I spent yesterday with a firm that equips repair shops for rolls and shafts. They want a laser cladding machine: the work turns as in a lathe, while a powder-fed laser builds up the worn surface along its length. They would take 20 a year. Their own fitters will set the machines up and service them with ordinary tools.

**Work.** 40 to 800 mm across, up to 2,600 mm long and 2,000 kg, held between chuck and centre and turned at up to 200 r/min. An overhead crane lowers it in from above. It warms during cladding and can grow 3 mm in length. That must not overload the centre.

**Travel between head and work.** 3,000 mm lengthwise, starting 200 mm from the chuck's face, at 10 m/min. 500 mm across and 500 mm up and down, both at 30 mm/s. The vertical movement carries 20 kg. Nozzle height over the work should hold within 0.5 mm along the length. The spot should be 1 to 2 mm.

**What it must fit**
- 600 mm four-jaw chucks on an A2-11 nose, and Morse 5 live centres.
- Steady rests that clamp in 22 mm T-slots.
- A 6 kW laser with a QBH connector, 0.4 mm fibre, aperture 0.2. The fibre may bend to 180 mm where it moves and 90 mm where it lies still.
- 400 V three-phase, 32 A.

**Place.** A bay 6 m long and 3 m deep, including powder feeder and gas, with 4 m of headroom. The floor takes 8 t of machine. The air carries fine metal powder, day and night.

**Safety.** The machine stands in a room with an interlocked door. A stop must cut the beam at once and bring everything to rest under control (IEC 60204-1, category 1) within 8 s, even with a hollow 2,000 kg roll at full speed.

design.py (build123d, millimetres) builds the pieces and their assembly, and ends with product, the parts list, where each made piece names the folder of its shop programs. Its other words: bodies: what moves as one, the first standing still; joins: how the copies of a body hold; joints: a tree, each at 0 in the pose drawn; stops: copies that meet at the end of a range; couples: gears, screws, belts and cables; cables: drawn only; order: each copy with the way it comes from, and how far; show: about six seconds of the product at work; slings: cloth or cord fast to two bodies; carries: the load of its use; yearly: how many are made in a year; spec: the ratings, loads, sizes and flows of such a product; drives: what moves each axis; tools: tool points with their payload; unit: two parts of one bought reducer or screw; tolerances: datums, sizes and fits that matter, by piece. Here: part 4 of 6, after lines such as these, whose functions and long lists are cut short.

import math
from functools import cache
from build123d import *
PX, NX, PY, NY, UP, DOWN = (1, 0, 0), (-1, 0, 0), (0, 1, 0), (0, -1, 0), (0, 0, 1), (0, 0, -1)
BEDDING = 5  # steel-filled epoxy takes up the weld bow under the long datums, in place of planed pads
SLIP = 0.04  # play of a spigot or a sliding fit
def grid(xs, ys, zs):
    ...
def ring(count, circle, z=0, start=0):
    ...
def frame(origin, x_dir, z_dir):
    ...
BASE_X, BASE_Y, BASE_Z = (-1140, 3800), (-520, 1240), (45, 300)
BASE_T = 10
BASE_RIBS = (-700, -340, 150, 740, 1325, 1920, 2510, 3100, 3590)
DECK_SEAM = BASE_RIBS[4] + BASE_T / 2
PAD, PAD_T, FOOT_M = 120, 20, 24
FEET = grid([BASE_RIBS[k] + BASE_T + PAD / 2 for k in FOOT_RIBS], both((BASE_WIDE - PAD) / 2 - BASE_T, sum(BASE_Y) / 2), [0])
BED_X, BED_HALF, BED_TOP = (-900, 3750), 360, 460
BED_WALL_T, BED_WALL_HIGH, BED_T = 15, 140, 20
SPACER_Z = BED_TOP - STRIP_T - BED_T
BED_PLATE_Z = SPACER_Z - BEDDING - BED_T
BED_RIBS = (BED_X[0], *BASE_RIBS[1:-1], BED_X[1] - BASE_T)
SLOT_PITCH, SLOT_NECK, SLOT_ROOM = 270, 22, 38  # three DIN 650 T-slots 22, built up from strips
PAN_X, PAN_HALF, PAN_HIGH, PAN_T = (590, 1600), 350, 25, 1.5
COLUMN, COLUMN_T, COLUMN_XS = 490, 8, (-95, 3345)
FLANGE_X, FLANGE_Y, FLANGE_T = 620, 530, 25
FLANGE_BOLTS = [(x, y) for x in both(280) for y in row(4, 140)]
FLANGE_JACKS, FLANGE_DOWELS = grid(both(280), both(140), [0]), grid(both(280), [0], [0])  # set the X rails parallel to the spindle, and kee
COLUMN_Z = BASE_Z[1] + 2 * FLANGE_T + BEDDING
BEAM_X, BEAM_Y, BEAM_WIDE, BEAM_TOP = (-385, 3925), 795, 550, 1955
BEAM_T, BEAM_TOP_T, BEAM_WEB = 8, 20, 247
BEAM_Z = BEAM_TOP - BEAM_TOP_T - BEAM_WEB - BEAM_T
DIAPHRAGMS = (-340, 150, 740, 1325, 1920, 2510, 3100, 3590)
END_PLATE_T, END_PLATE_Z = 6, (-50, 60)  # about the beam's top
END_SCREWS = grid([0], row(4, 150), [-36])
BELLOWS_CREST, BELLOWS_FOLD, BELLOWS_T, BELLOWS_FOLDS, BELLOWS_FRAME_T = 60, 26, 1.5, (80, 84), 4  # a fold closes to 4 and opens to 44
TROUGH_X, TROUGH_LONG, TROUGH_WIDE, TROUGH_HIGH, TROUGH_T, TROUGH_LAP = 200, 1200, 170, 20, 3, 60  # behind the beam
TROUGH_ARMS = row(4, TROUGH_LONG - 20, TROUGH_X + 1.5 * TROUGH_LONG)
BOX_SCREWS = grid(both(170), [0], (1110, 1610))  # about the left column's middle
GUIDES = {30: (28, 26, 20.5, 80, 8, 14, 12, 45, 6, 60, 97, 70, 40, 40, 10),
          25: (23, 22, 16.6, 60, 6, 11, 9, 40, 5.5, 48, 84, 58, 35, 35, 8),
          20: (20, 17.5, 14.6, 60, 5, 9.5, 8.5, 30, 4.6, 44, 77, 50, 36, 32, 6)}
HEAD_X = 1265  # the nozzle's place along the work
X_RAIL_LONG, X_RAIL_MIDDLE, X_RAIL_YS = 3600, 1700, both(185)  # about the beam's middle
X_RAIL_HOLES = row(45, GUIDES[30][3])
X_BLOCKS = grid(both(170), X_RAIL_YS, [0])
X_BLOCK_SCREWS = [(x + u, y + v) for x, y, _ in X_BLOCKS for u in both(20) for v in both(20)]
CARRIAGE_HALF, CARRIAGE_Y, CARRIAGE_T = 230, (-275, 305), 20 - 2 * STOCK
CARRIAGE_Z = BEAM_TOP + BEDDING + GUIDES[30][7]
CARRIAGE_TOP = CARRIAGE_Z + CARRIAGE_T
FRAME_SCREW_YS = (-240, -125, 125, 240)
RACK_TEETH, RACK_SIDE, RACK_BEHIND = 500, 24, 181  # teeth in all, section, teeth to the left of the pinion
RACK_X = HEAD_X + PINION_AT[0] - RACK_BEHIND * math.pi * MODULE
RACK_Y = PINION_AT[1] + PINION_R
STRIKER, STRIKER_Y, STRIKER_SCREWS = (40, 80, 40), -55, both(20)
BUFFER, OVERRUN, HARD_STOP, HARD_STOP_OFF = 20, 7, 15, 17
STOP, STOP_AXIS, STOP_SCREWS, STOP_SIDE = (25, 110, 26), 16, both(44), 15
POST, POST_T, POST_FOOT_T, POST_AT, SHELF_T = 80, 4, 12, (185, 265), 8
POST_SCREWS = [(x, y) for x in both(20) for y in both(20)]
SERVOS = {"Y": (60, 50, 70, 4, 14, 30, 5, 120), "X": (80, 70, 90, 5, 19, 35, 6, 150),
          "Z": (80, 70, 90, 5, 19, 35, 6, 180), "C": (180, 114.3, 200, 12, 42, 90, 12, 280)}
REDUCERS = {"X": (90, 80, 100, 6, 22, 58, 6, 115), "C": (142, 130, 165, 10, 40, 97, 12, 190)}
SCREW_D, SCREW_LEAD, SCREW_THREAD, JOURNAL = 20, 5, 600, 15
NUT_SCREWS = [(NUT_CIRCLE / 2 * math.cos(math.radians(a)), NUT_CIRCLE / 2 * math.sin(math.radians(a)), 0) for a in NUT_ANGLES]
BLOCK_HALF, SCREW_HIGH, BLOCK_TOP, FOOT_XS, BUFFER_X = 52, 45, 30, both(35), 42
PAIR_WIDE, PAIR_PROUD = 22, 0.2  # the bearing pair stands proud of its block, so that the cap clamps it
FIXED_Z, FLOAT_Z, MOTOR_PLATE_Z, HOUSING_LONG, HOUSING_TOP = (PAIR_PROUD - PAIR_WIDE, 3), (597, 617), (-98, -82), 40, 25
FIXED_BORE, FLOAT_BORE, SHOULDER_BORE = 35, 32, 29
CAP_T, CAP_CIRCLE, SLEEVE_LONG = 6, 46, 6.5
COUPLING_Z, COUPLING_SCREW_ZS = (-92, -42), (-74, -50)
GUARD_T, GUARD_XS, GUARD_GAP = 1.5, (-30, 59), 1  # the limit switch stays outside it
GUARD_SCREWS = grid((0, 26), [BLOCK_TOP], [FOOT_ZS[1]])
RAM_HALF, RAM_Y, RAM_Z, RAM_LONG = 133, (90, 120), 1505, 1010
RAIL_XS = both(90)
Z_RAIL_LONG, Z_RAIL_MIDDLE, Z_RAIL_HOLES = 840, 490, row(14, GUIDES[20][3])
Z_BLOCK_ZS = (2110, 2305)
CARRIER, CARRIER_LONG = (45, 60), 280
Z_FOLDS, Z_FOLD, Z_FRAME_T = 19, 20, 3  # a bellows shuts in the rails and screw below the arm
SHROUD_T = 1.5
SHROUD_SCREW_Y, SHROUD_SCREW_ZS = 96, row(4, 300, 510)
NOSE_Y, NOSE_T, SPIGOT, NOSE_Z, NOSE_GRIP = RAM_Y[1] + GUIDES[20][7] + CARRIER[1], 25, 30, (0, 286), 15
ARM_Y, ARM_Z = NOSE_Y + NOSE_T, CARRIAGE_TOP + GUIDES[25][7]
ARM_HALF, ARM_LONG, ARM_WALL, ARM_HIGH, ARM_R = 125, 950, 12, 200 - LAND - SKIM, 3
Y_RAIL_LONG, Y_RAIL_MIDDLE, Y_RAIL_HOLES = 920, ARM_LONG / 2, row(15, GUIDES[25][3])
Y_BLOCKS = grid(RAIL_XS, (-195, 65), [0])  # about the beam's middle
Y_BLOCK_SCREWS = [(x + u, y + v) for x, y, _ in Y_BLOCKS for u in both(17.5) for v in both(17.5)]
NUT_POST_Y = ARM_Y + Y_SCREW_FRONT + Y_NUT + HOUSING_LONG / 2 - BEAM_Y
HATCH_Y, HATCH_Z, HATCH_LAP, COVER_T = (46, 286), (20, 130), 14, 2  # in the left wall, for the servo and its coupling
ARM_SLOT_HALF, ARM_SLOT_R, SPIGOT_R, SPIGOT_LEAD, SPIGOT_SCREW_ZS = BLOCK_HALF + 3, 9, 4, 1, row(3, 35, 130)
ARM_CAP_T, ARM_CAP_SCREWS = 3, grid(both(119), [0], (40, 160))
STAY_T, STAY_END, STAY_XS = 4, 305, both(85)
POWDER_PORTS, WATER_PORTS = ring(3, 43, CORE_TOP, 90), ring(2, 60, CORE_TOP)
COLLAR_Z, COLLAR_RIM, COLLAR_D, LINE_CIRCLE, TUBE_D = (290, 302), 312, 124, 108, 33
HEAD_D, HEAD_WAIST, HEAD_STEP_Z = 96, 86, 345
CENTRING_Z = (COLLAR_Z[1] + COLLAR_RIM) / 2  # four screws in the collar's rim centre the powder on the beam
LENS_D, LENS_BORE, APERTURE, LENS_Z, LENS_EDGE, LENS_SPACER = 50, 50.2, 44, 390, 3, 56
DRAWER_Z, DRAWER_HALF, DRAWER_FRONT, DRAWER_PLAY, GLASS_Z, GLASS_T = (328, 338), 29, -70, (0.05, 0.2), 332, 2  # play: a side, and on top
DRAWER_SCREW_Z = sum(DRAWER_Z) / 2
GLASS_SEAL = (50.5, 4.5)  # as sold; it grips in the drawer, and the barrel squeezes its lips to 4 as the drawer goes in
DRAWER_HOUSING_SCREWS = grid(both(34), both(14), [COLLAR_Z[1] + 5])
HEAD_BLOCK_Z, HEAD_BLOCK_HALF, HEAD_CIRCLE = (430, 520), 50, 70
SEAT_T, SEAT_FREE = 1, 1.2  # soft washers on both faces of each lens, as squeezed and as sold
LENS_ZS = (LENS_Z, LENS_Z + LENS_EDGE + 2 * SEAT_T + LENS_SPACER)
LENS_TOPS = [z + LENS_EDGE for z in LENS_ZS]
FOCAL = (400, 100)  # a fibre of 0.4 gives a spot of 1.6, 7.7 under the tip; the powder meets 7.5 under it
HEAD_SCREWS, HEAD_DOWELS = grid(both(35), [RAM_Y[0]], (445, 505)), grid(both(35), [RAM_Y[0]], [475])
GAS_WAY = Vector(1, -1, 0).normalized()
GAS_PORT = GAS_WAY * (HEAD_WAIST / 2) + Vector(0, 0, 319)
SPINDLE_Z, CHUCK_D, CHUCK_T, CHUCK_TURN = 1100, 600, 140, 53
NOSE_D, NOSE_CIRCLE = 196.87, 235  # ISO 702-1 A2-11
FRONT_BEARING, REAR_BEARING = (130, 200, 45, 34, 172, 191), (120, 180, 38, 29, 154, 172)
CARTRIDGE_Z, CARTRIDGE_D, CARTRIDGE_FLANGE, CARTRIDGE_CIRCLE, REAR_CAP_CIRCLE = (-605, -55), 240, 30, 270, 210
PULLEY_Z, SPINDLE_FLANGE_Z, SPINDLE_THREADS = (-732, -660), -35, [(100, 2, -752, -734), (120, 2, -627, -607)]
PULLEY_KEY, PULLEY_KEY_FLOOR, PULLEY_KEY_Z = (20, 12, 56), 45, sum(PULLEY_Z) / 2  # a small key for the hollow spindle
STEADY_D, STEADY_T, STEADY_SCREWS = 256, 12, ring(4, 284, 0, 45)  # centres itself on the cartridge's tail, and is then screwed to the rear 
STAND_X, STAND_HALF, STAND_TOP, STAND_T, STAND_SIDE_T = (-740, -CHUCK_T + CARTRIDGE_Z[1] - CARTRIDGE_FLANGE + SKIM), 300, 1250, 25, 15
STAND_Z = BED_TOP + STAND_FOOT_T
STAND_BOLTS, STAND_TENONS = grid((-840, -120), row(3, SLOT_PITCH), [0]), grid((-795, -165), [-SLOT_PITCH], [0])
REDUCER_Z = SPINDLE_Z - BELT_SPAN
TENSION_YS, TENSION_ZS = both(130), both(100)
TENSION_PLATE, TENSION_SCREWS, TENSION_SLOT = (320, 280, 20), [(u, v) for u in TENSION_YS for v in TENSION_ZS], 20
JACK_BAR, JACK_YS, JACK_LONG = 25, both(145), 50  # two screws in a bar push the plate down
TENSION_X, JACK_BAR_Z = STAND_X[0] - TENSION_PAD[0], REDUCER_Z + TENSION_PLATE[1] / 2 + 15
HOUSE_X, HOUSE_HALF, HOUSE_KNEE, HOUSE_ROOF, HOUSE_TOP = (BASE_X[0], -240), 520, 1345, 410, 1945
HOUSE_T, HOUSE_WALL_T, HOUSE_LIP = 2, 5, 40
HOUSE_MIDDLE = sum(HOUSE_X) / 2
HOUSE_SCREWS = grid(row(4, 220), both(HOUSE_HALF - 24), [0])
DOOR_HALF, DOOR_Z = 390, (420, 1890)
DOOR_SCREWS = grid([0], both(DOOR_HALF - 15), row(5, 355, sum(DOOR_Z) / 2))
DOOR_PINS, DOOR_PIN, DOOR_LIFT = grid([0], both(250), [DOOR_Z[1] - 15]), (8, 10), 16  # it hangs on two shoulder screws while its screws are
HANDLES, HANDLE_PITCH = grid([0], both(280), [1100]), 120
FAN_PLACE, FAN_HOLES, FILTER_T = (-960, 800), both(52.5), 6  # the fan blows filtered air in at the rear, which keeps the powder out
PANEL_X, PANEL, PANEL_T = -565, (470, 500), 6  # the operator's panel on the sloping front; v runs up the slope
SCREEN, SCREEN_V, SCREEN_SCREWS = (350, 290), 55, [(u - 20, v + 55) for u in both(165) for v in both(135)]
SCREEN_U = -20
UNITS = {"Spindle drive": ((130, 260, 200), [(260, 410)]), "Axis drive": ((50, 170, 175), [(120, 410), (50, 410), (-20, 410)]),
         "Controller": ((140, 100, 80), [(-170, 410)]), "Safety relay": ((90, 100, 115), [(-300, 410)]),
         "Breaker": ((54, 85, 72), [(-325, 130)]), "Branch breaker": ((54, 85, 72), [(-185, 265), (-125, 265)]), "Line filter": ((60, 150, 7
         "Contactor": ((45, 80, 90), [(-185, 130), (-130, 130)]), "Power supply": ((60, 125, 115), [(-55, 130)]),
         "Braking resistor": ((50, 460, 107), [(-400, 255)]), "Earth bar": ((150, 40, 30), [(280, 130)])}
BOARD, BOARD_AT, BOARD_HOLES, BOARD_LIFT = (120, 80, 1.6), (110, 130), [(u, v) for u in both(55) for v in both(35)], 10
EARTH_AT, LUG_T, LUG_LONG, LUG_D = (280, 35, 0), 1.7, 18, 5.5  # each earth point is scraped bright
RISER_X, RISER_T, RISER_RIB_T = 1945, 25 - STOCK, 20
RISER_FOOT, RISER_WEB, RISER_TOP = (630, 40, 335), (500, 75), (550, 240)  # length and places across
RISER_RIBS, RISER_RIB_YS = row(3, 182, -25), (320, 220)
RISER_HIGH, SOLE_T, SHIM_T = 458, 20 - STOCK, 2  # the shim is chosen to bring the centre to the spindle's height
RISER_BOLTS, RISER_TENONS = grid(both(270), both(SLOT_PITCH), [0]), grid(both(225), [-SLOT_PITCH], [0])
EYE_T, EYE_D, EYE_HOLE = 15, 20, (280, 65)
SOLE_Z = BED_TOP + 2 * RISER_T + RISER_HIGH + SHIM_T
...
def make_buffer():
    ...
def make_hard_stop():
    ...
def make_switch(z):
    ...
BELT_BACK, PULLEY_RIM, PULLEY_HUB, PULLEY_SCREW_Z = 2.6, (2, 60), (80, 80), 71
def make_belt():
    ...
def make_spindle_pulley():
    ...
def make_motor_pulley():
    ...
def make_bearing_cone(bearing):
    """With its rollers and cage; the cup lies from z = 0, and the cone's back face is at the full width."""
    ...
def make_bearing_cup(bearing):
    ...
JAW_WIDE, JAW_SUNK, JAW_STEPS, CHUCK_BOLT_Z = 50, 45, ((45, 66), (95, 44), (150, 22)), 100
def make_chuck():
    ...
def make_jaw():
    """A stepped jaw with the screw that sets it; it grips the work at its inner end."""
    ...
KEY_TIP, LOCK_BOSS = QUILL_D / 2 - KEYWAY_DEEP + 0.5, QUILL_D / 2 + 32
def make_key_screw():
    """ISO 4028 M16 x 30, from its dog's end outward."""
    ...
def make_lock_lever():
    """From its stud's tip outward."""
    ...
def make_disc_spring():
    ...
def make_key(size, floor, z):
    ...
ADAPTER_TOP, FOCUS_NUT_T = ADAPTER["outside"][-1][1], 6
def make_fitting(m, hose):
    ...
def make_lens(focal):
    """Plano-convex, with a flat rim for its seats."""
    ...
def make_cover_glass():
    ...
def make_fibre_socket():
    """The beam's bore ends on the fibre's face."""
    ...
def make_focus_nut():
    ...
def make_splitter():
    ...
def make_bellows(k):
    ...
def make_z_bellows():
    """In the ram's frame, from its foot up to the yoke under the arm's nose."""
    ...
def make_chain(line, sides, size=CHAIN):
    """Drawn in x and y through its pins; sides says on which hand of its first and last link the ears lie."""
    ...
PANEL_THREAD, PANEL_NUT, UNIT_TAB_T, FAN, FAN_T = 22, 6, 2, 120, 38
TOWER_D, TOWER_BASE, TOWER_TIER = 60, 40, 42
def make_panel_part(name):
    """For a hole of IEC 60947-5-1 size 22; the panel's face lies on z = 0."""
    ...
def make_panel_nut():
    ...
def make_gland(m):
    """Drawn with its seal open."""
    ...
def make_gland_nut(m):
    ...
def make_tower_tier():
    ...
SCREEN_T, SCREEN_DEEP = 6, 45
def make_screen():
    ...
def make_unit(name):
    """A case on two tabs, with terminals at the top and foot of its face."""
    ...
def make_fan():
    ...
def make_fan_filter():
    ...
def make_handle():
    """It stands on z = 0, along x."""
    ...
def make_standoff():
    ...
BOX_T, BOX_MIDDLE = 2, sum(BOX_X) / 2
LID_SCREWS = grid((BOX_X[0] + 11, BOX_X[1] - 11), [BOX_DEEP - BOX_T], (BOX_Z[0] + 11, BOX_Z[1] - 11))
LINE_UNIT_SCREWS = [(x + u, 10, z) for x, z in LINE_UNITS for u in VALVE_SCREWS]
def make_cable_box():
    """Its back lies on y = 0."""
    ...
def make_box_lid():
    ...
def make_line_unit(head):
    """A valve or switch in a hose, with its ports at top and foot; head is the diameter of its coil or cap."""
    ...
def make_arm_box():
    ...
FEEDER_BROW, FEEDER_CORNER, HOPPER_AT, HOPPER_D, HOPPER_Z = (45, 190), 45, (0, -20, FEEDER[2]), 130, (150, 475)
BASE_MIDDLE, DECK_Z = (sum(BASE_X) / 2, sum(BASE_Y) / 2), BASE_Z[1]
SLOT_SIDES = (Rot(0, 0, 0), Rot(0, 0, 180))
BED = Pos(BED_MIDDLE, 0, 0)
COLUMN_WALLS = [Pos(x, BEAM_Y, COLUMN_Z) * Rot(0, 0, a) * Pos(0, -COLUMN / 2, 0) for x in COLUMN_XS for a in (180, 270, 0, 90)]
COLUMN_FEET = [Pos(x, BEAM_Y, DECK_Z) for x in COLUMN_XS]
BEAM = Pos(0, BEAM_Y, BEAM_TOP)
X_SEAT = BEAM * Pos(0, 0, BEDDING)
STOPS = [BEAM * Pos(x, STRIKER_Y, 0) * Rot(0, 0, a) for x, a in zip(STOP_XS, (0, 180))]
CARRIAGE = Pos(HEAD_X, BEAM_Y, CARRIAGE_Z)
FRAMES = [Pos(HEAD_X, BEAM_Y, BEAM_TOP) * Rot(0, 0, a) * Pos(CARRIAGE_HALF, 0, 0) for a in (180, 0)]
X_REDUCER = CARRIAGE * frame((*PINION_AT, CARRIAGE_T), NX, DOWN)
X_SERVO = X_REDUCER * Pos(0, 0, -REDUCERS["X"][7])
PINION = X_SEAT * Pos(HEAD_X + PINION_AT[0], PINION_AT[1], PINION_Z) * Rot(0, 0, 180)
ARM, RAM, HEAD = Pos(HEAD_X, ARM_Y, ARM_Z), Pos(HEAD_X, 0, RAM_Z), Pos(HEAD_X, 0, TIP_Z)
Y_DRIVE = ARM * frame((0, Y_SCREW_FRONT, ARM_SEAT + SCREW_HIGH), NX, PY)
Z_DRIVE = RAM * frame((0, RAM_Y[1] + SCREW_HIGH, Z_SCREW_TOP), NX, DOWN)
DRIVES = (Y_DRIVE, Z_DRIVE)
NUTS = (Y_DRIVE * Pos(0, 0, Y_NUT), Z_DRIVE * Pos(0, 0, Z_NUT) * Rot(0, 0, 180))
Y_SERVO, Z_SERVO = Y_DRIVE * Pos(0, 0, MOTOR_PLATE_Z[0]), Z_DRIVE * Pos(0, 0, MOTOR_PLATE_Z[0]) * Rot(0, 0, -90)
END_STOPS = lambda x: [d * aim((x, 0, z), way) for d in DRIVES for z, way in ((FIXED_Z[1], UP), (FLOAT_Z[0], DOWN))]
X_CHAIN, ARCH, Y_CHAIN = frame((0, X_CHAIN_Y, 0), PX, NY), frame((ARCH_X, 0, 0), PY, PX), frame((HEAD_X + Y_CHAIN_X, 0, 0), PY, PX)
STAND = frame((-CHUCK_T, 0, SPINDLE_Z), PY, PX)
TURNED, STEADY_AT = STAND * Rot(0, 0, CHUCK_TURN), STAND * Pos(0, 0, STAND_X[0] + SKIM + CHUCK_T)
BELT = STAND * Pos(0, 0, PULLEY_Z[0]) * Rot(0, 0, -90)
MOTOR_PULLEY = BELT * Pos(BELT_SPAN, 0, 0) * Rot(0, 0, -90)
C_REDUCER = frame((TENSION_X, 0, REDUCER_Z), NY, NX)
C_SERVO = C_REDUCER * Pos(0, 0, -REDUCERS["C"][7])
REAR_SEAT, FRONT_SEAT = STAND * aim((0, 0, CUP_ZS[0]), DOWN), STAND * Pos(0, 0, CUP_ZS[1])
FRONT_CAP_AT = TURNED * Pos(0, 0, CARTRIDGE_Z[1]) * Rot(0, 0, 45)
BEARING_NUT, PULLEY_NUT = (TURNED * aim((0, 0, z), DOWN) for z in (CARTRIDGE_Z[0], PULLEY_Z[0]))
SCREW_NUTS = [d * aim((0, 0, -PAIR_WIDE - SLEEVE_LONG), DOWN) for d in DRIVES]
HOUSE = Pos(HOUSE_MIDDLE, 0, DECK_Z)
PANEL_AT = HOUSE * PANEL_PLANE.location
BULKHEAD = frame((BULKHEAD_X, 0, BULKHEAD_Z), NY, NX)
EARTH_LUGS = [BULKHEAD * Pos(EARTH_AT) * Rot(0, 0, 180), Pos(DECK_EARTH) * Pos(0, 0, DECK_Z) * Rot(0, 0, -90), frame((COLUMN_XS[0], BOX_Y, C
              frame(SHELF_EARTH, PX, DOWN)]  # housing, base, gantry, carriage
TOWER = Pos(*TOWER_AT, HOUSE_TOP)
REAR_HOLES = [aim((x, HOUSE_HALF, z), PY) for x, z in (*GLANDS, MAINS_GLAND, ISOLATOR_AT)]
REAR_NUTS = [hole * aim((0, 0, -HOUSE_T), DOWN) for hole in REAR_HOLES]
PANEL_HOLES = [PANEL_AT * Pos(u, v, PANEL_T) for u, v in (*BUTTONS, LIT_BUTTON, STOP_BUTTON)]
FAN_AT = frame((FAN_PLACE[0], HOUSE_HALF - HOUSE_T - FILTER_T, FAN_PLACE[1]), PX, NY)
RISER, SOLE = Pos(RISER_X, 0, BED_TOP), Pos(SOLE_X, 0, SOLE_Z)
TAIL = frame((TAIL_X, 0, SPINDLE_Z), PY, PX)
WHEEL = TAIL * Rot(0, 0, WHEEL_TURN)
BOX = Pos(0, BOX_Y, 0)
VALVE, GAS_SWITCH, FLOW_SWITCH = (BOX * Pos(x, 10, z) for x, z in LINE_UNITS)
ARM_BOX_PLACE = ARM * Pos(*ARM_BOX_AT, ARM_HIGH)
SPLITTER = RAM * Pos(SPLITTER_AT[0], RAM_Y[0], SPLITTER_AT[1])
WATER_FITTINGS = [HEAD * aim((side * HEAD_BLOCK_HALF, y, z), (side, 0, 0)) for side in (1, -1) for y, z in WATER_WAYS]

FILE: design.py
GAS_FITTING, DRAWER_SCREW = HEAD * aim(GAS_PORT, GAS_WAY), HEAD * aim((-DRAWER_HALF - THUMB_SCREW_LONG, 0, DRAWER_SCREW_Z), NX)
HOPPER = Pos(FEEDER_AT) * Pos(HOPPER_AT)


def locking(nut, bore):
    """Where a bearing nut's locking screw stands, with its tip on the thread."""
    _, wide, _, long = LOCK_NUTS[bore]
    return nut * aim((bore / 2 + long, 0, wide / 2), PX)


def put(part, places, on=Location()):
    """Copies of a part at points or locations of the unit on."""
    return [on * (p if isinstance(p, Location) else Pos(p)) * part for p in places]


def heads(points, way, *units):
    """Places for screws whose heads face the given way, in each of the units."""
    return [unit * aim(p, way) for unit in units or [Location()] for p in points]


if __name__ == "__main__":
    assembly = Compound(children=[
        # Base and bed
        *put(make_base_side(), grid([BASE_MIDDLE[0]], (BASE_Y[0], BASE_Y[1] - BASE_T), [BASE_Z[0]])),  # Base side
        *put(make_base_end(), grid((BASE_X[0], BASE_X[1] - BASE_T), [BASE_MIDDLE[1]], [BASE_Z[0]])),  # Base end
        *put(make_base_rib(), grid(BASE_RIBS, [BASE_MIDDLE[1]], [BASE_Z[0]])),  # Base rib
        Pos(DECK_SEAM, 0, DECK_Z - BASE_T) * make_left_deck(),  # Left deck-1
        Pos(DECK_SEAM, 0, DECK_Z - BASE_T) * make_right_deck(),  # Right deck-1
        *put(make_foot_pad(), at_z(FEET, BASE_Z[0])),  # Foot pad
        *put(make_foot_gusset(), [Pos(x + (PAD + BASE_T) / 2, y, BASE_Z[0]) * SLOT_SIDES[y > 0] * Pos(0, -PAD / 2, 0) for x, y, _ in FEET]),  # Foot gusset
        *put(make_levelling_foot(), FEET),  # Levelling foot
        *put(make_nut(24), at_z(FEET, BASE_Z[0] - HEX_HEADS[24][2])),  # Foot nut
        *put(make_bed_wall(), grid([0], (-BED_HALF, BED_HALF - BED_WALL_T), [DECK_Z]), BED),  # Bed wall
        *put(make_bed_rib(), grid(BED_RIBS, [0], [DECK_Z])),  # Bed rib
        BED * Pos(0, 0, BED_PLATE_Z) * make_bed_plate(),  # Bed plate-1
        BED * Pos(0, 0, SPACER_Z - BEDDING) * make_bed_bedding(),  # Bed bedding-1
        *put(make_inner_spacer(), [side * Pos(0, SLOT_PITCH / 2, SPACER_Z) for side in SLOT_SIDES], BED),  # Inner spacer
        *put(make_edge_spacer(), [side * Pos(0, SLOT_PITCH, SPACER_Z) for side in SLOT_SIDES], BED),  # Edge spacer
        *put(make_inner_strip(), [side * Pos(0, SLOT_PITCH / 2, SLOT_NUT_Z) for side in SLOT_SIDES], BED),  # Inner strip
        *put(make_edge_strip(), [side * Pos(0, SLOT_PITCH, SLOT_NUT_Z) for side in SLOT_SIDES], BED),  # Edge strip
        *put(make_flat_screw(12, 60), at_z(STRIP_SCREWS, BED_TOP), BED),  # Strip screw

        *put(make_slot_nut(), at_z(STAND_BOLTS + shifted(RISER_BOLTS, RISER_X), SLOT_NUT_Z)),  # Slot nut
        *put(make_tenon(), at_z(STAND_TENONS + shifted(RISER_TENONS, RISER_X), BED_TOP)),  # Tenon
        Pos(sum(PAN_X) / 2, 0, BED_TOP) * make_powder_pan(),  # Powder pan-1
        # Columns and beam
        *put(make_column_seat(), COLUMN_FEET),  # Column seat
        *put(make_column_bedding(), [foot * Pos(0, 0, FLANGE_T) for foot in COLUMN_FEET]),  # Column bedding
        *put(make_column_flange(), grid(COLUMN_XS, [BEAM_Y], [COLUMN_Z - FLANGE_T])),  # Column flange
        *put(make_hex_bolt(20, 50), [(x + u, BEAM_Y + v, COLUMN_Z) for x in COLUMN_XS for u, v in FLANGE_BOLTS]),  # Column bolt
        *put(make_set_screw(16, 30), heads(at_z(FLANGE_JACKS, COLUMN_Z - DECK_Z), UP, *COLUMN_FEET)),  # Column jack screw
        *put(make_dowel(16, 50), heads(at_z(FLANGE_DOWELS, BEDDING), UP, *COLUMN_FEET)),  # Column dowel
        COLUMN_WALLS[0] * make_box_wall(),  # Box wall-1
        *put(make_column_wall(), COLUMN_WALLS[1:]),  # Column wall
        Pos(0, BEAM_Y, BEAM_Z) * make_beam_bottom(),  # Beam bottom-1
        Pos(0, BEAM_Y - BEAM_WIDE / 2, BEAM_Z + BEAM_T) * make_front_web(),  # Front web-1
        Pos(0, BEAM_Y + BEAM_WIDE / 2 - BEAM_T, BEAM_Z + BEAM_T) * make_rear_web(),  # Rear web-1
        *put(make_diaphragm(), grid(DIAPHRAGMS, [BEAM_Y], [BEAM_Z + BEAM_T])),  # Diaphragm
        *put(make_beam_end(), grid((BEAM_X[0], BEAM_X[1] - BEAM_T), [0], [0]), BEAM),  # Beam end
        BEAM * make_beam_top(),  # Beam top-1
        *put(make_end_plate(), grid((BEAM_X[0] - END_PLATE_T, BEAM_X[1]), [0], [0]), BEAM),  # End plate
        *put(make_button_screw(6, 16), heads(shifted(END_SCREWS, BEAM_X[0] - END_PLATE_T), NX) + heads(shifted(END_SCREWS, BEAM_X[1] + END_PLATE_T), PX), BEAM),  # End plate screw
        *put(make_trough_arm(), grid(TROUGH_ARMS, [BEAM_Y + BEAM_WIDE / 2], [BEAM_Z])),  # Trough arm
        *put(make_trough(), grid((TROUGH_X, TROUGH_X + 2 * TROUGH_LONG), [X_CHAIN_Y], [BEAM_Z])),  # Trough
        Pos(TROUGH_X + TROUGH_LONG, X_CHAIN_Y, BEAM_Z) * make_anchor_trough(),  # Anchor trough-1
        BOX * make_cable_box(),  # Cable box-1
        BOX * make_box_lid(),  # Cable box lid-1
        *put(make_button_screw(8, 10), heads(shifted(BOX_SCREWS, COLUMN_XS[0], BOX_T), PY, BOX)),  # Cable box screw
        *put(make_button_screw(5, 12), heads(shifted(LID_SCREWS, y=BOX_T), PY, BOX)),  # Lid screw
        VALVE * make_line_unit(26),  # Gas valve-1
        GAS_SWITCH * make_line_unit(20),  # Pressure switch-1
        FLOW_SWITCH * make_line_unit(16),  # Flow switch-1
        *put(make_cap_screw(4, 10), heads(shifted(LINE_UNIT_SCREWS, y=4), PY, BOX)),  # Valve screw
        # X axis
        *put(make_rail_bedding(), grid([X_RAIL_MIDDLE], X_RAIL_YS, [0]), BEAM),  # Rail bedding
        *put(make_rail(30, X_RAIL_LONG, X_RAIL_HOLES), grid([X_RAIL_MIDDLE], X_RAIL_YS, [0]), X_SEAT),  # X rail
        *put(make_cap_screw(8, 35), at_z(X_RAIL_SCREWS, GUIDES[30][1] - GUIDES[30][6]), X_SEAT),  # X rail screw
        BEAM * Pos(RACK_X, RACK_Y, 0) * make_rack_bedding(),  # Rack bedding-1
        X_SEAT * Pos(RACK_X, RACK_Y, 0) * make_rack(),  # Rack-1
        *put(make_cap_screw(6, 35), at_z(RACK_HOLES, RACK_SIDE - 7), X_SEAT),  # Rack screw
        *put(make_stop_block(), STOPS),  # Stop block
        *put(make_button_screw(8, 40), at_z(STOP_HOLES, STOP[2]), BEAM),  # Stop screw
        *put(make_buffer(), heads([(0, STOP_SIDE, STOP_AXIS)], PX, *STOPS)),  # X buffer
        *put(make_hard_stop(), heads([(0, STOP_SIDE + HARD_STOP_OFF, STOP_AXIS)], PX, *STOPS)),  # X hard stop
        *put(make_switch(X_SWITCH_Z), X_SWITCHES, BEAM),  # X limit switch
        *put(make_guide_block(30), shifted(X_BLOCKS, HEAD_X), X_SEAT),  # X block
        CARRIAGE * make_carriage(),  # Carriage-1
        *put(make_ring(*WASHERS[8]), at_z(X_BLOCK_SCREWS, CARRIAGE_T), CARRIAGE),  # X block washer
        *put(make_cap_screw(8, 30), at_z(X_BLOCK_SCREWS, CARRIAGE_T + WASHERS[8][2]), CARRIAGE),  # X block screw
        CARRIAGE * Pos(0, STRIKER_Y, 0) * make_striker(),  # Striker-1
        *put(make_cap_screw(8, 30), grid([0], [STRIKER_Y + y for y in STRIKER_SCREWS], [CARRIAGE_T]), CARRIAGE),  # Striker screw
        X_REDUCER * make_reducer("X"),  # X reducer-1
        X_REDUCER * make_reducer_input("X"),  # X reducer input-1
        X_REDUCER * make_reducer_output("X"),  # X reducer output-1
        *put(make_cap_screw(6, 30), heads(ring(4, REDUCERS["X"][2], CARRIAGE_T, 45), UP, X_REDUCER)),  # X reducer screw
        X_SERVO * make_servo("X"),  # X servo-1
        X_SERVO * make_servo_rotor("X"),  # X servo rotor-1
        *put(make_cap_screw(5, 20), heads(ring(4, SERVOS["X"][2], -SERVOS["X"][0] / 10, 45), DOWN, X_SERVO)),  # X servo screw
        PINION * make_pinion(),  # Pinion-1
        PINION * aim((0, REDUCERS["X"][4] / 2 + 6, PINION_SCREW_Z), PY) * make_set_screw(5, 6),  # Pinion screw-1
        *put(make_bellows_frame(), FRAMES),  # Bellows frame
        *put(make_flat_screw(5, 12), heads(grid([BELLOWS_FRAME_T], FRAME_SCREW_YS, [CARRIAGE_TOP - BEAM_TOP - CARRIAGE_T / 2]), PX, *FRAMES)),  # Bellows frame screw
        BEAM * make_bellows(0),  # Left bellows-1
        BEAM * make_bellows(1),  # Right bellows-1
        CARRIAGE * Pos(*POST_AT, CARRIAGE_T) * make_post_foot(),  # Post foot-1
        *put(make_cap_screw(8, 30), heads(shifted(at_z(POST_SCREWS, 0), *POST_AT), DOWN, CARRIAGE)),  # Post screw
        CARRIAGE * Pos(*POST_AT, CARRIAGE_T + POST_FOOT_T) * make_chain_post(),  # Chain post-1
        Pos(POST_X, POST_Y, SHELF_Z) * make_chain_shelf(),  # Chain shelf-1
        X_CHAIN * make_chain(X_PINS, (-1, -1)),  # X chain-1
        ARCH * make_chain(ARCH_PINS, (-1, 1)),  # Arch chain-1
        *put(make_cap_screw(5, 12), TROUGH_EARS),  # Trough ear screw
        *put(make_nut(5), at_z(TROUGH_EARS, BEAM_Z - HEX_HEADS[5][2])),  # Trough ear nut
        *put(make_cap_screw(5, 12), heads(SHELF_EARS, DOWN)),  # Shelf ear screw
        *put(make_cap_screw(5, 12), ARCH_EARS),  # Arch ear screw
        *put(make_cap_screw(5, 12), heads(RAM_EARS, NY)),  # Ram ear screw
        Pos(STIRRUP_X, X_CHAIN_Y, SHELF_Z) * make_hose_stirrup(),  # Hose stirrup-1
        *put(make_button_screw(5, 8), heads(STIRRUP_SCREWS, DOWN)),  # Stirrup screw
        CARRIAGE * Pos(0, 0, CARRIAGE_T) * make_chain_bed(),  # Chain bed-1
        *put(make_cap_screw(5, 25), at_z(CHAIN_BED_SCREWS, CARRIAGE_T + CHAIN_BED_T) + at_z(BED_EARS, CARRIAGE_T + CHAIN_BED_T + CHAIN_EAR_T), CARRIAGE),  # Chain bed screw
        Y_CHAIN * make_chain(Y_PINS, (1, -1), Y_CHAIN_SIZE),  # Y chain-1
        ARM * make_chain_bracket(),  # Chain bracket-1
        *put(make_cap_screw(5, 16), heads(shifted(BRACKET_SCREWS, -BRACKET_T), NX, ARM)),  # Bracket screw
        *put(make_cap_screw(5, 16), shifted(BRACKET_EARS, z=CHAIN_EAR_T), ARM),  # Bracket ear screw
        *put(make_nut(5), shifted(BRACKET_EARS, z=-BRACKET_T - HEX_HEADS[5][2]), ARM),  # Bracket ear nut
        *put(make_gland(20), heads(ARM_GLANDS, NX, ARM)),  # Arm gland
        # Y axis
        *put(make_guide_block(25), [frame((x, y, ARM_Z - CARRIAGE_Z), PY, DOWN) for x, y, _ in Y_BLOCKS], CARRIAGE),  # Y block
        *put(make_cap_screw(6, 25), heads(at_z(Y_BLOCK_SCREWS, 0), DOWN, CARRIAGE)),  # Y block screw
        CARRIAGE * Pos(0, NUT_POST_Y, CARRIAGE_T) * make_nut_post(),  # Nut post-1
        *put(make_cap_screw(8, 90), heads(grid(FOOT_XS, [NUT_POST_Y], [0]), DOWN, CARRIAGE)),  # Nut post screw
        ARM * make_arm_tube(),  # Arm tube-1
        *put(make_rail(25, Y_RAIL_LONG, Y_RAIL_HOLES), [frame((x, Y_RAIL_MIDDLE, 0), PY, DOWN) for x in RAIL_XS], ARM),  # Y rail
        *put(make_cap_screw(6, 25), heads(at_z(Y_RAIL_SCREWS, GUIDES[25][6] - GUIDES[25][1]), DOWN, ARM)),  # Y rail screw
        ARM * make_slot_cover(),  # Slot cover-1
        *put(make_cap_screw(8, 30), heads(shifted(COVERED_FEET, z=-COVER_T) + Y_FEET[len(COVERED_FEET):], DOWN, ARM)),  # Y drive screw
        ARM * make_hatch_cover(),  # Hatch cover-1
        *put(make_button_screw(4, 12), heads(shifted(HATCH_SCREWS, -COVER_T), NX, ARM)),  # Hatch screw
        ARM * Pos(0, ARM_LONG, 0) * make_arm_cap(),  # Arm cap-1
        *put(make_button_screw(5, 12), heads(shifted(ARM_CAP_SCREWS, y=ARM_LONG + ARM_CAP_T), PY, ARM)),  # Arm cap screw
        ARM * make_arm_nose(),  # Arm nose-1
        *put(make_flat_screw(8, 25), [ARM * aim((side * ARM_HALF, SPIGOT / 2, z), (side, 0, 0)) for side in (-1, 1) for z in SPIGOT_SCREW_ZS]),  # Nose screw
        ARM * make_nose_stay(),  # Nose stay-1
        *put(make_cap_screw(8, 16), shifted(STAY_SCREWS + NOSE_STAY_SCREWS, z=STAY_T), ARM),  # Stay screw
        ARM_BOX_PLACE * make_arm_box(),  # Arm box-1
        *put(make_cap_screw(4, 12), shifted(ARM_BOX_SCREWS, z=3), ARM),  # Arm box screw
        # Ball screw drives of Y and Z
        *put(make_fixed_block(), DRIVES),  # Fixed block
        *put(make_floating_block(), [d * Pos(0, 0, FLOAT_Z[0]) for d in DRIVES]),  # Floating block
        *put(make_ring(RACE["7202"][1], FIXED_BORE, PAIR_WIDE), [d * Pos(0, 0, -PAIR_WIDE) for d in DRIVES]),  # Fixed bearing outer
        *put(make_ring(JOURNAL, RACE["7202"][0], PAIR_WIDE), [d * Pos(0, 0, -PAIR_WIDE) for d in DRIVES]),  # Fixed bearing inner
        *put(make_ring(RACE["6002"][1], FLOAT_BORE, FLOAT_BEARING), [d * Pos(0, 0, SCREW_THREAD) for d in DRIVES]),  # Floating bearing outer
        *put(make_ring(JOURNAL, RACE["6002"][0], FLOAT_BEARING), [d * Pos(0, 0, SCREW_THREAD) for d in DRIVES]),  # Floating bearing inner
        *put(make_circlip(), [d * Pos(0, 0, CLIP_Z) for d in DRIVES]),  # Circlip
        *put(make_bearing_cap(), [d * Pos(0, 0, -PAIR_WIDE - CAP_T) for d in DRIVES]),  # Bearing cap
        *put(make_cap_screw(4, 16), heads(ring(4, CAP_CIRCLE, -PAIR_WIDE - CAP_T, 45), DOWN, *DRIVES)),  # Bearing cap screw
        *put(make_bearing_sleeve(), [d * Pos(0, 0, -PAIR_WIDE - SLEEVE_LONG) for d in DRIVES]),  # Bearing sleeve
        *put(make_slotted_nut(JOURNAL), SCREW_NUTS),  # Screw lock nut
        *put(make_set_screw(*LOCK_NUTS[JOURNAL][2:]), [locking(nut, JOURNAL) for nut in SCREW_NUTS]),  # Small locking screw
        *put(make_ball_screw(), (Y_DRIVE, Z_DRIVE * Rot(0, 0, -90))),  # Ball screw
        *put(make_ball_nut(), NUTS),  # Ball nut
        *put(make_nut_housing(), NUTS),  # Nut housing
        *put(make_cap_screw(6, 20), heads(at_z(NUT_SCREWS, -NUT_FLANGE), DOWN, *NUTS)),  # Ball nut screw
        *put(make_buffer(), END_STOPS(BUFFER_X)),  # Buffer
        *put(make_hard_stop(), heads([(BUFFER_X, HARD_STOP_OFF, FLOAT_Z[0])], DOWN, *DRIVES)),  # Hard stop
        *put(make_switch(SWITCH_Z), END_STOPS(-BUFFER_X)),  # Limit switch
        Y_DRIVE * make_coupling("Y"),  # Y coupling-1
        Z_DRIVE * Rot(0, 0, -90) * make_coupling("Z"),  # Z coupling-1
        *put(make_set_screw(5, 10), [d * aim((0, shaft / 2 + 10, z), PY) for d, axis in ((Y_DRIVE, "Y"), (Z_DRIVE * Rot(0, 0, -90), "Z")) for shaft, z in zip((SERVOS[axis][4], DRIVE_END[0]), COUPLING_SCREW_ZS)]),  # Coupling screw
        Y_DRIVE * Pos(0, 0, MOTOR_PLATE_Z[0]) * make_y_motor_plate(),  # Y motor plate-1
        Z_DRIVE * Pos(0, 0, MOTOR_PLATE_Z[0]) * make_z_motor_plate(),  # Z motor plate-1
        *put(make_coupling_guard(), DRIVES),  # Coupling guard
        *put(make_button_screw(4, 6), heads(shifted(GUARD_SCREWS, y=GUARD_T), PY, *DRIVES)),  # Guard screw
        Y_SERVO * make_servo("Y"),  # Y servo-1
        Y_SERVO * make_servo_rotor("Y"),  # Y servo rotor-1
        *put(make_cap_screw(4, 16), heads(ring(4, SERVOS["Y"][2], -SERVOS["Y"][0] / 10, 45), DOWN, Y_SERVO)),  # Y servo screw
        Z_SERVO * make_servo("Z"),  # Z servo-1
        Z_SERVO * make_servo_rotor("Z"),  # Z servo rotor-1
        *put(make_cap_screw(5, 20), heads(ring(4, SERVOS["Z"][2], -SERVOS["Z"][0] / 10, 45), DOWN, Z_SERVO)),  # Z servo screw
        # Z axis
        *put(make_block_carrier(), grid(RAIL_XS, [NOSE_Y - CARRIER[1]], [sum(Z_BLOCK_ZS) / 2]), Pos(HEAD_X, 0, 0)),  # Block carrier
        *put(make_guide_block(20), [frame((HEAD_X + x, RAM_Y[1], z), UP, PY) for x in RAIL_XS for z in Z_BLOCK_ZS]),  # Z block
        *put(make_cap_screw(5, 80), heads(CARRIER_SCREWS, PY, ARM)),  # Carrier screw
        *put(make_cap_screw(8, 30), heads(Z_NUT_SCREWS, PY, ARM)),  # Z nut screw
        RAM * make_ram(),  # Ram-1
        *put(make_rail(20, Z_RAIL_LONG, Z_RAIL_HOLES), [frame((x, RAM_Y[1], Z_RAIL_MIDDLE), UP, PY) for x in RAIL_XS], RAM),  # Z rail
        *put(make_cap_screw(5, 20), heads(shifted(Z_RAIL_SCREWS, y=GUIDES[20][1] - GUIDES[20][6]), PY, RAM)),  # Z rail screw
        *put(make_cap_screw(8, 45), heads(Z_FEET, NY, RAM)),  # Z drive screw
        RAM * make_bellows_foot(),  # Bellows foot-1
        *put(make_button_screw(4, 12), heads(shifted(Z_FOOT_SCREWS, z=-Z_FRAME_T), DOWN, RAM)),  # Bellows foot screw
        Pos(HEAD_X, 0, ARM_Z + NOSE_Z[0]) * make_bellows_yoke(),  # Bellows yoke-1
        *put(make_button_screw(4, 12), heads(shifted(Z_FRAME_SCREWS, z=-Z_FRAME_T), DOWN, ARM)),  # Bellows yoke screw
        RAM * make_z_bellows(),  # Z bellows-1
        *put(make_shroud_side(), grid((-RAM_HALF - SHROUD_T, RAM_HALF), [0], [0]), RAM),  # Shroud side
        RAM * make_shroud_front(),  # Shroud front-1
        *put(make_button_screw(4, 10), [RAM * aim((side * (RAM_HALF + SHROUD_T), SHROUD_SCREW_Y, z), (side, 0, 0)) for side in (-1, 1) for z in SHROUD_SCREW_ZS]),  # Shroud screw
        # Cladding head
        HEAD * make_head_block(),  # Head block-1
        *put(make_cap_screw(8, 45), heads(shifted(HEAD_SCREWS, y=RAM_Y[1] - RAM_Y[0]), PY, HEAD)),  # Head screw
        *put(make_dowel(8, 24), heads(shifted(HEAD_DOWELS, y=-12), PY, HEAD)),  # Head dowel
        HEAD * make_lens_barrel(),  # Lens barrel-1
        HEAD * make_fibre_adapter(),  # Fibre adapter-1
        *put(make_cap_screw(5, 110), ring(4, HEAD_CIRCLE, HEAD_BLOCK_Z[1] + 10, 45), HEAD),  # Barrel screw
        HEAD * make_fibre_socket(),  # Fibre socket-1
        HEAD * Pos(0, 0, ADAPTER_TOP) * make_focus_nut(),  # Focus nut-1
        HEAD * Pos(0, 0, LENS_ZS[0]) * make_lens(FOCAL[0]),  # Focusing lens-1
        HEAD * aim((0, 0, LENS_TOPS[1]), DOWN) * make_lens(FOCAL[1]),  # Collimating lens-1
        *put(make_ring(APERTURE, LENS_D, SEAT_FREE), grid([0], [0], [z - (SEAT_FREE - SEAT_T) / 2 for low, high in zip(LENS_ZS, LENS_TOPS) for z in (low - SEAT_T, high)]), HEAD),  # Lens seat
        *put(make_lens_spacer(), grid([0], [0], [z + SEAT_T for z in LENS_TOPS]), HEAD),  # Lens spacer
        HEAD * make_drawer_housing(),  # Drawer housing-1
        *put(make_cap_screw(4, 40), heads(DRAWER_HOUSING_SCREWS, DOWN, HEAD)),  # Drawer housing screw
        HEAD * make_glass_drawer(),  # Glass drawer-1
        HEAD * Pos(0, 0, GLASS_Z) * make_cover_glass(),  # Cover glass-1
        HEAD * Pos(0, 0, GLASS_Z + GLASS_T) * make_ring(APERTURE, *GLASS_SEAL, 0.8),  # Glass seal-1
        DRAWER_SCREW * make_thumb_screw(),  # Drawer screw-1
        HEAD * make_nozzle_collar(),  # Nozzle collar-1
        *put(make_cap_screw(5, 20), heads(ring(4, HEAD_CIRCLE, COLLAR_Z[0], 45), DOWN, HEAD)),  # Collar screw
        *put(make_set_screw(5, 20), [aim(way * (HEAD_WAIST / 2 + 20) + Vector(0, 0, CENTRING_Z), way) for way in CENTRING_WAYS], HEAD),  # Centring screw
        HEAD * make_beam_tube(),  # Beam tube-1
        HEAD * make_nozzle_core(),  # Nozzle core-1
        HEAD * make_nozzle_jacket(),  # Nozzle jacket-1
        HEAD * make_nozzle_tip(),  # Nozzle tip-1
        *put(make_fitting(5, 4), POWDER_PORTS + WATER_PORTS, HEAD),  # Nozzle fitting
        GAS_FITTING * make_fitting(5, 6),  # Gas fitting-1
        *put(make_fitting(8, 8), WATER_FITTINGS[::3]),  # Water fitting
        *put(make_fitting(8, 4), WATER_FITTINGS[1:3]),  # Nozzle water fitting
        SPLITTER * make_splitter(),  # Powder splitter-1
        *put(make_cap_screw(4, 16), heads(shifted(SPLITTER_SCREWS, y=-8), NY, RAM)),  # Splitter screw
        # Headstock
        Pos(0, 0, BED_TOP) * make_stand_foot(),  # Stand foot-1
        Pos(STAND_X[1] - STAND_T, 0, SPINDLE_Z) * make_front_wall(),  # Front wall-1
        Pos(STAND_X[0] + STAND_T, 0, SPINDLE_Z) * Rot(0, 0, 180) * make_rear_wall(),  # Rear wall-1
        *put(make_stand_side(), grid([sum(STAND_X) / 2], (-STAND_HALF, STAND_HALF - STAND_SIDE_T), [STAND_Z])),  # Stand side
        Pos(STAND_X[0], 0, STAND_TOP) * make_stand_lid(),  # Stand lid-1
        *put(make_tension_pad(), grid([TENSION_X], TENSION_YS, [REDUCER_Z])),  # Tension pad
        Pos(TENSION_X, 0, JACK_BAR_Z) * make_jack_bar(),  # Jack bar-1
        *put(make_hex_bolt(10, JACK_LONG), grid([TENSION_X - JACK_BAR / 2], JACK_YS, [REDUCER_Z + TENSION_PLATE[1] / 2 + JACK_LONG])),  # Belt jack screw
        *put(make_ring(*WASHERS[20]), at_z(STAND_BOLTS, STAND_Z)),  # Stand washer
        *put(make_hex_bolt(20, 60), at_z(STAND_BOLTS, STAND_Z + WASHERS[20][2])),  # Stand bolt
        STAND * make_cartridge(),  # Cartridge-1
        *put(make_cap_screw(12, 50), ring(8, CARTRIDGE_CIRCLE, CARTRIDGE_Z[1], 22.5), STAND),  # Cartridge screw
        STEADY_AT * make_steady_ring(),  # Steady ring-1

        *put(make_cap_screw(10, 30), heads(at_z(STEADY_SCREWS, -STEADY_T), DOWN, STEADY_AT)),  # Steady screw
        TURNED * make_spindle(),  # Spindle-1
        FRONT_SEAT * make_bearing_cup(FRONT_BEARING),  # Front cup-1
        FRONT_SEAT * make_bearing_cone(FRONT_BEARING),  # Front cone-1
        REAR_SEAT * make_bearing_cup(REAR_BEARING),  # Rear cup-1
        REAR_SEAT * make_bearing_cone(REAR_BEARING),  # Rear cone-1
        FRONT_CAP_AT * make_front_cap(),  # Front cap-1
        FRONT_CAP_AT * Pos(0, 0, 2) * make_ring(150, 180, 12),  # Front seal-1
        *put(make_flat_screw(6, 30), ring(4, NOSE_CIRCLE, 18), FRONT_CAP_AT),  # Front cap screw
        STAND * Pos(0, 0, CARTRIDGE_Z[0]) * make_rear_cap(),  # Rear cap-1
        STAND * Pos(0, 0, CARTRIDGE_Z[0] - 36) * make_ring(110, 130, 12),  # Rear seal-1
        *put(make_cap_screw(8, 50), heads(ring(6, REAR_CAP_CIRCLE, CARTRIDGE_Z[0] - 40), DOWN, STAND)),  # Rear cap screw
        BEARING_NUT * make_slotted_nut(120),  # Bearing nut-1
        locking(BEARING_NUT, 120) * make_set_screw(*LOCK_NUTS[120][2:]),  # Bearing locking screw-1
        TURNED * make_key(PULLEY_KEY, PULLEY_KEY_FLOOR, PULLEY_KEY_Z),  # Pulley key-1
        TURNED * Pos(0, 0, PULLEY_Z[0]) * make_spindle_pulley(),  # Spindle pulley-1
        PULLEY_NUT * make_slotted_nut(100),  # Pulley nut-1
        locking(PULLEY_NUT, 100) * make_set_screw(*LOCK_NUTS[100][2:]),  # Pulley locking screw-1
        BELT * Pos(0, 0, 3.5) * make_belt(),  # Belt-1
        MOTOR_PULLEY * make_motor_pulley(),  # Motor pulley-1
        MOTOR_PULLEY * aim((0, PULLEY_HUB[0] / 2, PULLEY_SCREW_Z), PY) * make_set_screw(8, 20),  # Pulley screw-1
        C_REDUCER * make_tension_plate(),  # Tension plate-1
        *put(make_ring(*WASHERS[12]), at_z(TENSION_SCREWS, TENSION_PLATE[2]), C_REDUCER),  # Tension washer
        *put(make_hex_bolt(12, 45), at_z(TENSION_SCREWS, TENSION_PLATE[2] + WASHERS[12][2]), C_REDUCER),  # Tension bolt
        C_REDUCER * make_reducer("C"),  # Spindle reducer-1
        C_REDUCER * make_reducer_input("C"),  # Spindle reducer input-1
        C_REDUCER * make_reducer_output("C"),  # Spindle reducer output-1
        *put(make_cap_screw(10, 40), ring(4, REDUCERS["C"][2], TENSION_PLATE[2], 45), C_REDUCER),  # Spindle reducer screw
        C_SERVO * make_servo("C"),  # Spindle servo-1
        C_SERVO * make_servo_rotor("C"),  # Spindle servo rotor-1
        *put(make_cap_screw(12, 40), heads(ring(4, SERVOS["C"][2], -SERVOS["C"][0] / 10, 45), DOWN, C_SERVO)),  # Spindle servo screw
        TURNED * make_chuck(),  # Chuck-1
        *put(make_jaw(), [Rot(0, 0, a) for a in range(0, 360, 90)], TURNED),  # Jaw
        *put(make_cap_screw(20, 130), ring(4, NOSE_CIRCLE, CHUCK_BOLT_Z, 45), TURNED),  # Chuck bolt
        frame((0, 0, SPINDLE_Z), PY, PX) * make_workpiece(),  # Shaft on show-1
        # Headstock housing and electrics
        Pos(HOUSE_X[0], 0, DECK_Z) * make_left_wall(),  # Left wall-1
        Pos(HOUSE_X[1] - HOUSE_WALL_T, 0, DECK_Z) * make_right_wall(),  # Right wall-1
        HOUSE * make_front_skin(),  # Front skin-1
        HOUSE * make_rear_skin(),  # Rear skin-1
        Pos(HOUSE_MIDDLE, 0, HOUSE_TOP - HOUSE_T) * make_roof(),  # Roof-1
        PANEL_AT * make_panel_plate(),  # Panel plate-1
        BULKHEAD * make_bulkhead(),  # Bulkhead-1
        *put(make_cap_screw(8, 12), at_z(HOUSE_SCREWS, HOUSE_T), HOUSE),  # Housing screw
        Pos(HOUSE_X[0] - HOUSE_T, 0, DOOR_Z[0]) * make_door(),  # Door-1
        *put(make_button_screw(5, 8), heads(shifted(DOOR_SCREWS, HOUSE_X[0] - HOUSE_T), NX)),  # Door screw
        *put(make_shoulder_screw(), heads(shifted(DOOR_PINS, HOUSE_X[0]), NX)),  # Door pin
        *put(make_nut(6), heads(shifted(DOOR_PINS, HOUSE_X[0] + HOUSE_WALL_T), PX)),  # Door pin nut
        *put(make_handle(), [frame(p, UP, NX) for p in shifted(HANDLES, HOUSE_X[0] - HOUSE_T)]),  # Door handle
        *put(make_button_screw(5, 10), heads(shifted(HANDLE_SCREWS, HOUSE_X[0]), PX)),  # Handle screw
        FAN_AT * make_fan(),  # Fan-1
        FAN_AT * make_fan_filter(),  # Fan filter-1
        *put(make_button_screw(4, 16), heads(grid(FAN_HOLES, FAN_HOLES, [-FILTER_T - HOUSE_T]), DOWN, FAN_AT)),  # Fan screw
        PANEL_AT * Pos(SCREEN_U, SCREEN_V, PANEL_T) * make_screen(),  # Touch panel-1
        *put(make_button_screw(4, 12), at_z(SCREEN_SCREWS, PANEL_T + SCREEN_T), PANEL_AT),  # Touch panel screw
        *put(make_panel_part("Push button"), PANEL_HOLES[:-2]),  # Push button
        PANEL_HOLES[-2] * make_panel_part("Lit button"),  # Lit button-1
        PANEL_HOLES[-1] * make_panel_part("Stop button"),  # Stop button-1
        *put(make_panel_nut(), heads([(0, 0, -PANEL_T)], DOWN, *PANEL_HOLES)),  # Button nut
        *put(make_gland(20), REAR_HOLES[:-3]),  # Gland
        REAR_HOLES[-3] * make_gland(16),  # Earth gland-1
        REAR_HOLES[-2] * make_gland(25),  # Mains gland-1
        REAR_HOLES[-1] * make_panel_part("Isolator"),  # Isolator-1
        *put(make_gland_nut(20), REAR_NUTS[:-3]),  # Gland nut
        REAR_NUTS[-3] * make_gland_nut(16),  # Earth gland nut-1
        REAR_NUTS[-2] * make_gland_nut(25),  # Mains gland nut-1
        REAR_NUTS[-1] * make_panel_nut(),  # Isolator nut-1
        TOWER * make_panel_part("Tower base"),  # Tower base-1
        TOWER * Pos(0, 0, TOWER_BASE) * make_tower_tier(),  # Green lamp-1
        TOWER * Pos(0, 0, TOWER_BASE + TOWER_TIER) * make_tower_tier(),  # Amber lamp-1
        TOWER * Pos(0, 0, TOWER_BASE + 2 * TOWER_TIER) * make_tower_tier(),  # Red lamp-1
        TOWER * aim((0, 0, -HOUSE_T), DOWN) * make_panel_nut(),  # Tower nut-1
        *put(make_unit("Spindle drive"), UNITS["Spindle drive"][1], BULKHEAD),  # Spindle drive
        *put(make_unit("Axis drive"), UNITS["Axis drive"][1], BULKHEAD),  # Axis drive
        *put(make_unit("Controller"), UNITS["Controller"][1], BULKHEAD),  # Controller
        *put(make_unit("Safety relay"), UNITS["Safety relay"][1], BULKHEAD),  # Safety relay
        *put(make_unit("Breaker"), UNITS["Breaker"][1], BULKHEAD),  # Breaker
        *put(make_unit("Branch breaker"), UNITS["Branch breaker"][1], BULKHEAD),  # Branch breaker
        *put(make_unit("Line filter"), UNITS["Line filter"][1], BULKHEAD),  # Line filter
        *put(make_unit("Contactor"), UNITS["Contactor"][1], BULKHEAD),  # Contactor
        *put(make_unit("Power supply"), UNITS["Power supply"][1], BULKHEAD),  # Power supply
        *put(make_unit("Braking resistor"), UNITS["Braking resistor"][1], BULKHEAD),  # Braking resistor
        *put(make_unit("Earth bar"), UNITS["Earth bar"][1], BULKHEAD),  # Earth bar
        *put(make_cap_screw(4, 6), at_z(UNIT_SCREWS, UNIT_TAB_T), BULKHEAD),  # Unit screw
        *put(make_earth_lug(), EARTH_LUGS),  # Earth lug
        *put(make_ring(5.1, 9.2, 1.2), [lug * Pos(0, 0, LUG_T) for lug in EARTH_LUGS]),  # Earth lock washer
        *put(make_cap_screw(5, 10), [lug * Pos(0, 0, LUG_T + 1.2) for lug in EARTH_LUGS]),  # Earth screw
        *put(make_standoff(), BOARD_POSTS, BULKHEAD),  # Standoff
        BULKHEAD * Pos(*BOARD_AT, BOARD_LIFT) * make_relay_board(),  # Relay board-1
        *put(make_button_screw(3, 6), at_z(BOARD_POSTS, BOARD_LIFT + BOARD[2]), BULKHEAD),  # Board screw
        # Riser and tailstock
        *put(make_riser_foot(), SLOT_SIDES, RISER),  # Riser foot
        *put(make_riser_web(), grid([0], (-RISER_WEB[1] - RISER_RIB_T, RISER_WEB[1]), [RISER_T]), RISER),  # Riser web
        *put(make_riser_rib(), [Pos(x, 0, RISER_T) * side * Pos(0, RISER_WEB[1] + RISER_RIB_T, 0) for side in SLOT_SIDES[::-1] for x in RISER_RIBS], RISER),  # Riser rib
        *put(make_lifting_eye(), [Pos(RISER_RIBS[1] - (RISER_RIB_T + EYE_T) / 2, 0, RISER_T + RISER_HIGH) * side for side in SLOT_SIDES[::-1]], RISER),  # Lifting eye
        SOLE * Pos(0, 0, -RISER_T - SHIM_T) * make_riser_top(),  # Riser top-1
        SOLE * Pos(0, 0, -SHIM_T) * make_sole_shim(),  # Sole shim-1
        *put(make_ring(*WASHERS[20]), at_z(RISER_BOLTS, RISER_T), RISER),  # Riser washer
        *put(make_hex_bolt(20, 60), at_z(RISER_BOLTS, RISER_T + WASHERS[20][2]), RISER),  # Riser bolt
        SOLE * make_tail_sole(),  # Tail sole-1
        *put(make_ring(*WASHERS[16]), at_z(SOLE_BOLTS, SOLE_T), SOLE),  # Sole washer
        *put(make_hex_bolt(16, 45), at_z(SOLE_BOLTS, SOLE_T + WASHERS[16][2]), SOLE),  # Sole bolt
        *put(make_dowel(12, 40), at_z(SOLE_DOWELS, SOLE_T - 40), SOLE),  # Sole dowel
        *put(make_tail_saddle(), grid((NECK_X[0], NECK_X[1] - NECK_T), [0], [SOLE_Z + SOLE_T])),  # Tail saddle
        *put(make_tail_cheek(), grid([NECK_X[0]], (-NECK_HALF, NECK_HALF - 8), [SOLE_Z + SOLE_T])),  # Tail cheek
        TAIL * make_tail_barrel(),  # Tail barrel-1
        TAIL * make_ring(QUILL_D - SLIP, *WIPER, 1),  # Quill wiper-1
        *put(make_grease_nipple_nipple(), heads(NIPPLES, PX, TAIL)),  # Grease nipple
        TAIL * make_quill(),  # Quill-1
        TAIL * Pos(0, 0, QUILL_Z[1]) * make_quill_nut(),  # Quill nut-1
        *put(make_cap_screw(8, 25), ring(4, QUILL_NUT_CIRCLE, QUILL_Z[1] + 15, 45), TAIL),  # Quill nut screw
        TAIL * aim((KEY_TIP, 0, KEY_Z), PX) * make_key_screw(),  # Key screw-1
        TAIL * frame((QUILL_D / 2 - SLIP / 2, 0, LOCK_Z), UP, PX) * make_lock_lever(),  # Lock lever-1
        WHEEL * make_quill_screw(),  # Quill screw-1
        WHEEL * Pos(0, 0, EJECTOR_Z) * make_dowel(*EJECTOR),  # Ejector pin-1
        TAIL * Pos(0, 0, THRUST_Z) * make_ring(25, 42, THRUST_WIDE / 2 - SLIP),  # Thrust bearing shaft washer-1
        TAIL * Pos(0, 0, THRUST_Z + THRUST_WIDE / 2) * make_ring(26, 42, THRUST_WIDE / 2),  # Thrust bearing seat washer-1
        TAIL * Pos(0, 0, THRUST_Z + THRUST_WIDE) * make_ring(*PRESSURE_WASHER),  # Pressure washer-1
        *put(make_disc_spring(), [aim((0, 0, DISC_Z + DISC_HIGH * (k + 1 - k % 2)), UP if k % 2 else DOWN) for k in range(DISCS)], TAIL),  # Disc spring
        TAIL * Pos(0, 0, TAIL_LONG) * make_tail_cap(),  # Tail cap-1
        *put(make_cap_screw(8, 30), ring(6, TAIL_CIRCLE, TAIL_LONG + 16), TAIL),  # Tail cap screw
        TAIL * make_tail_bush(),  # Tail bush-1
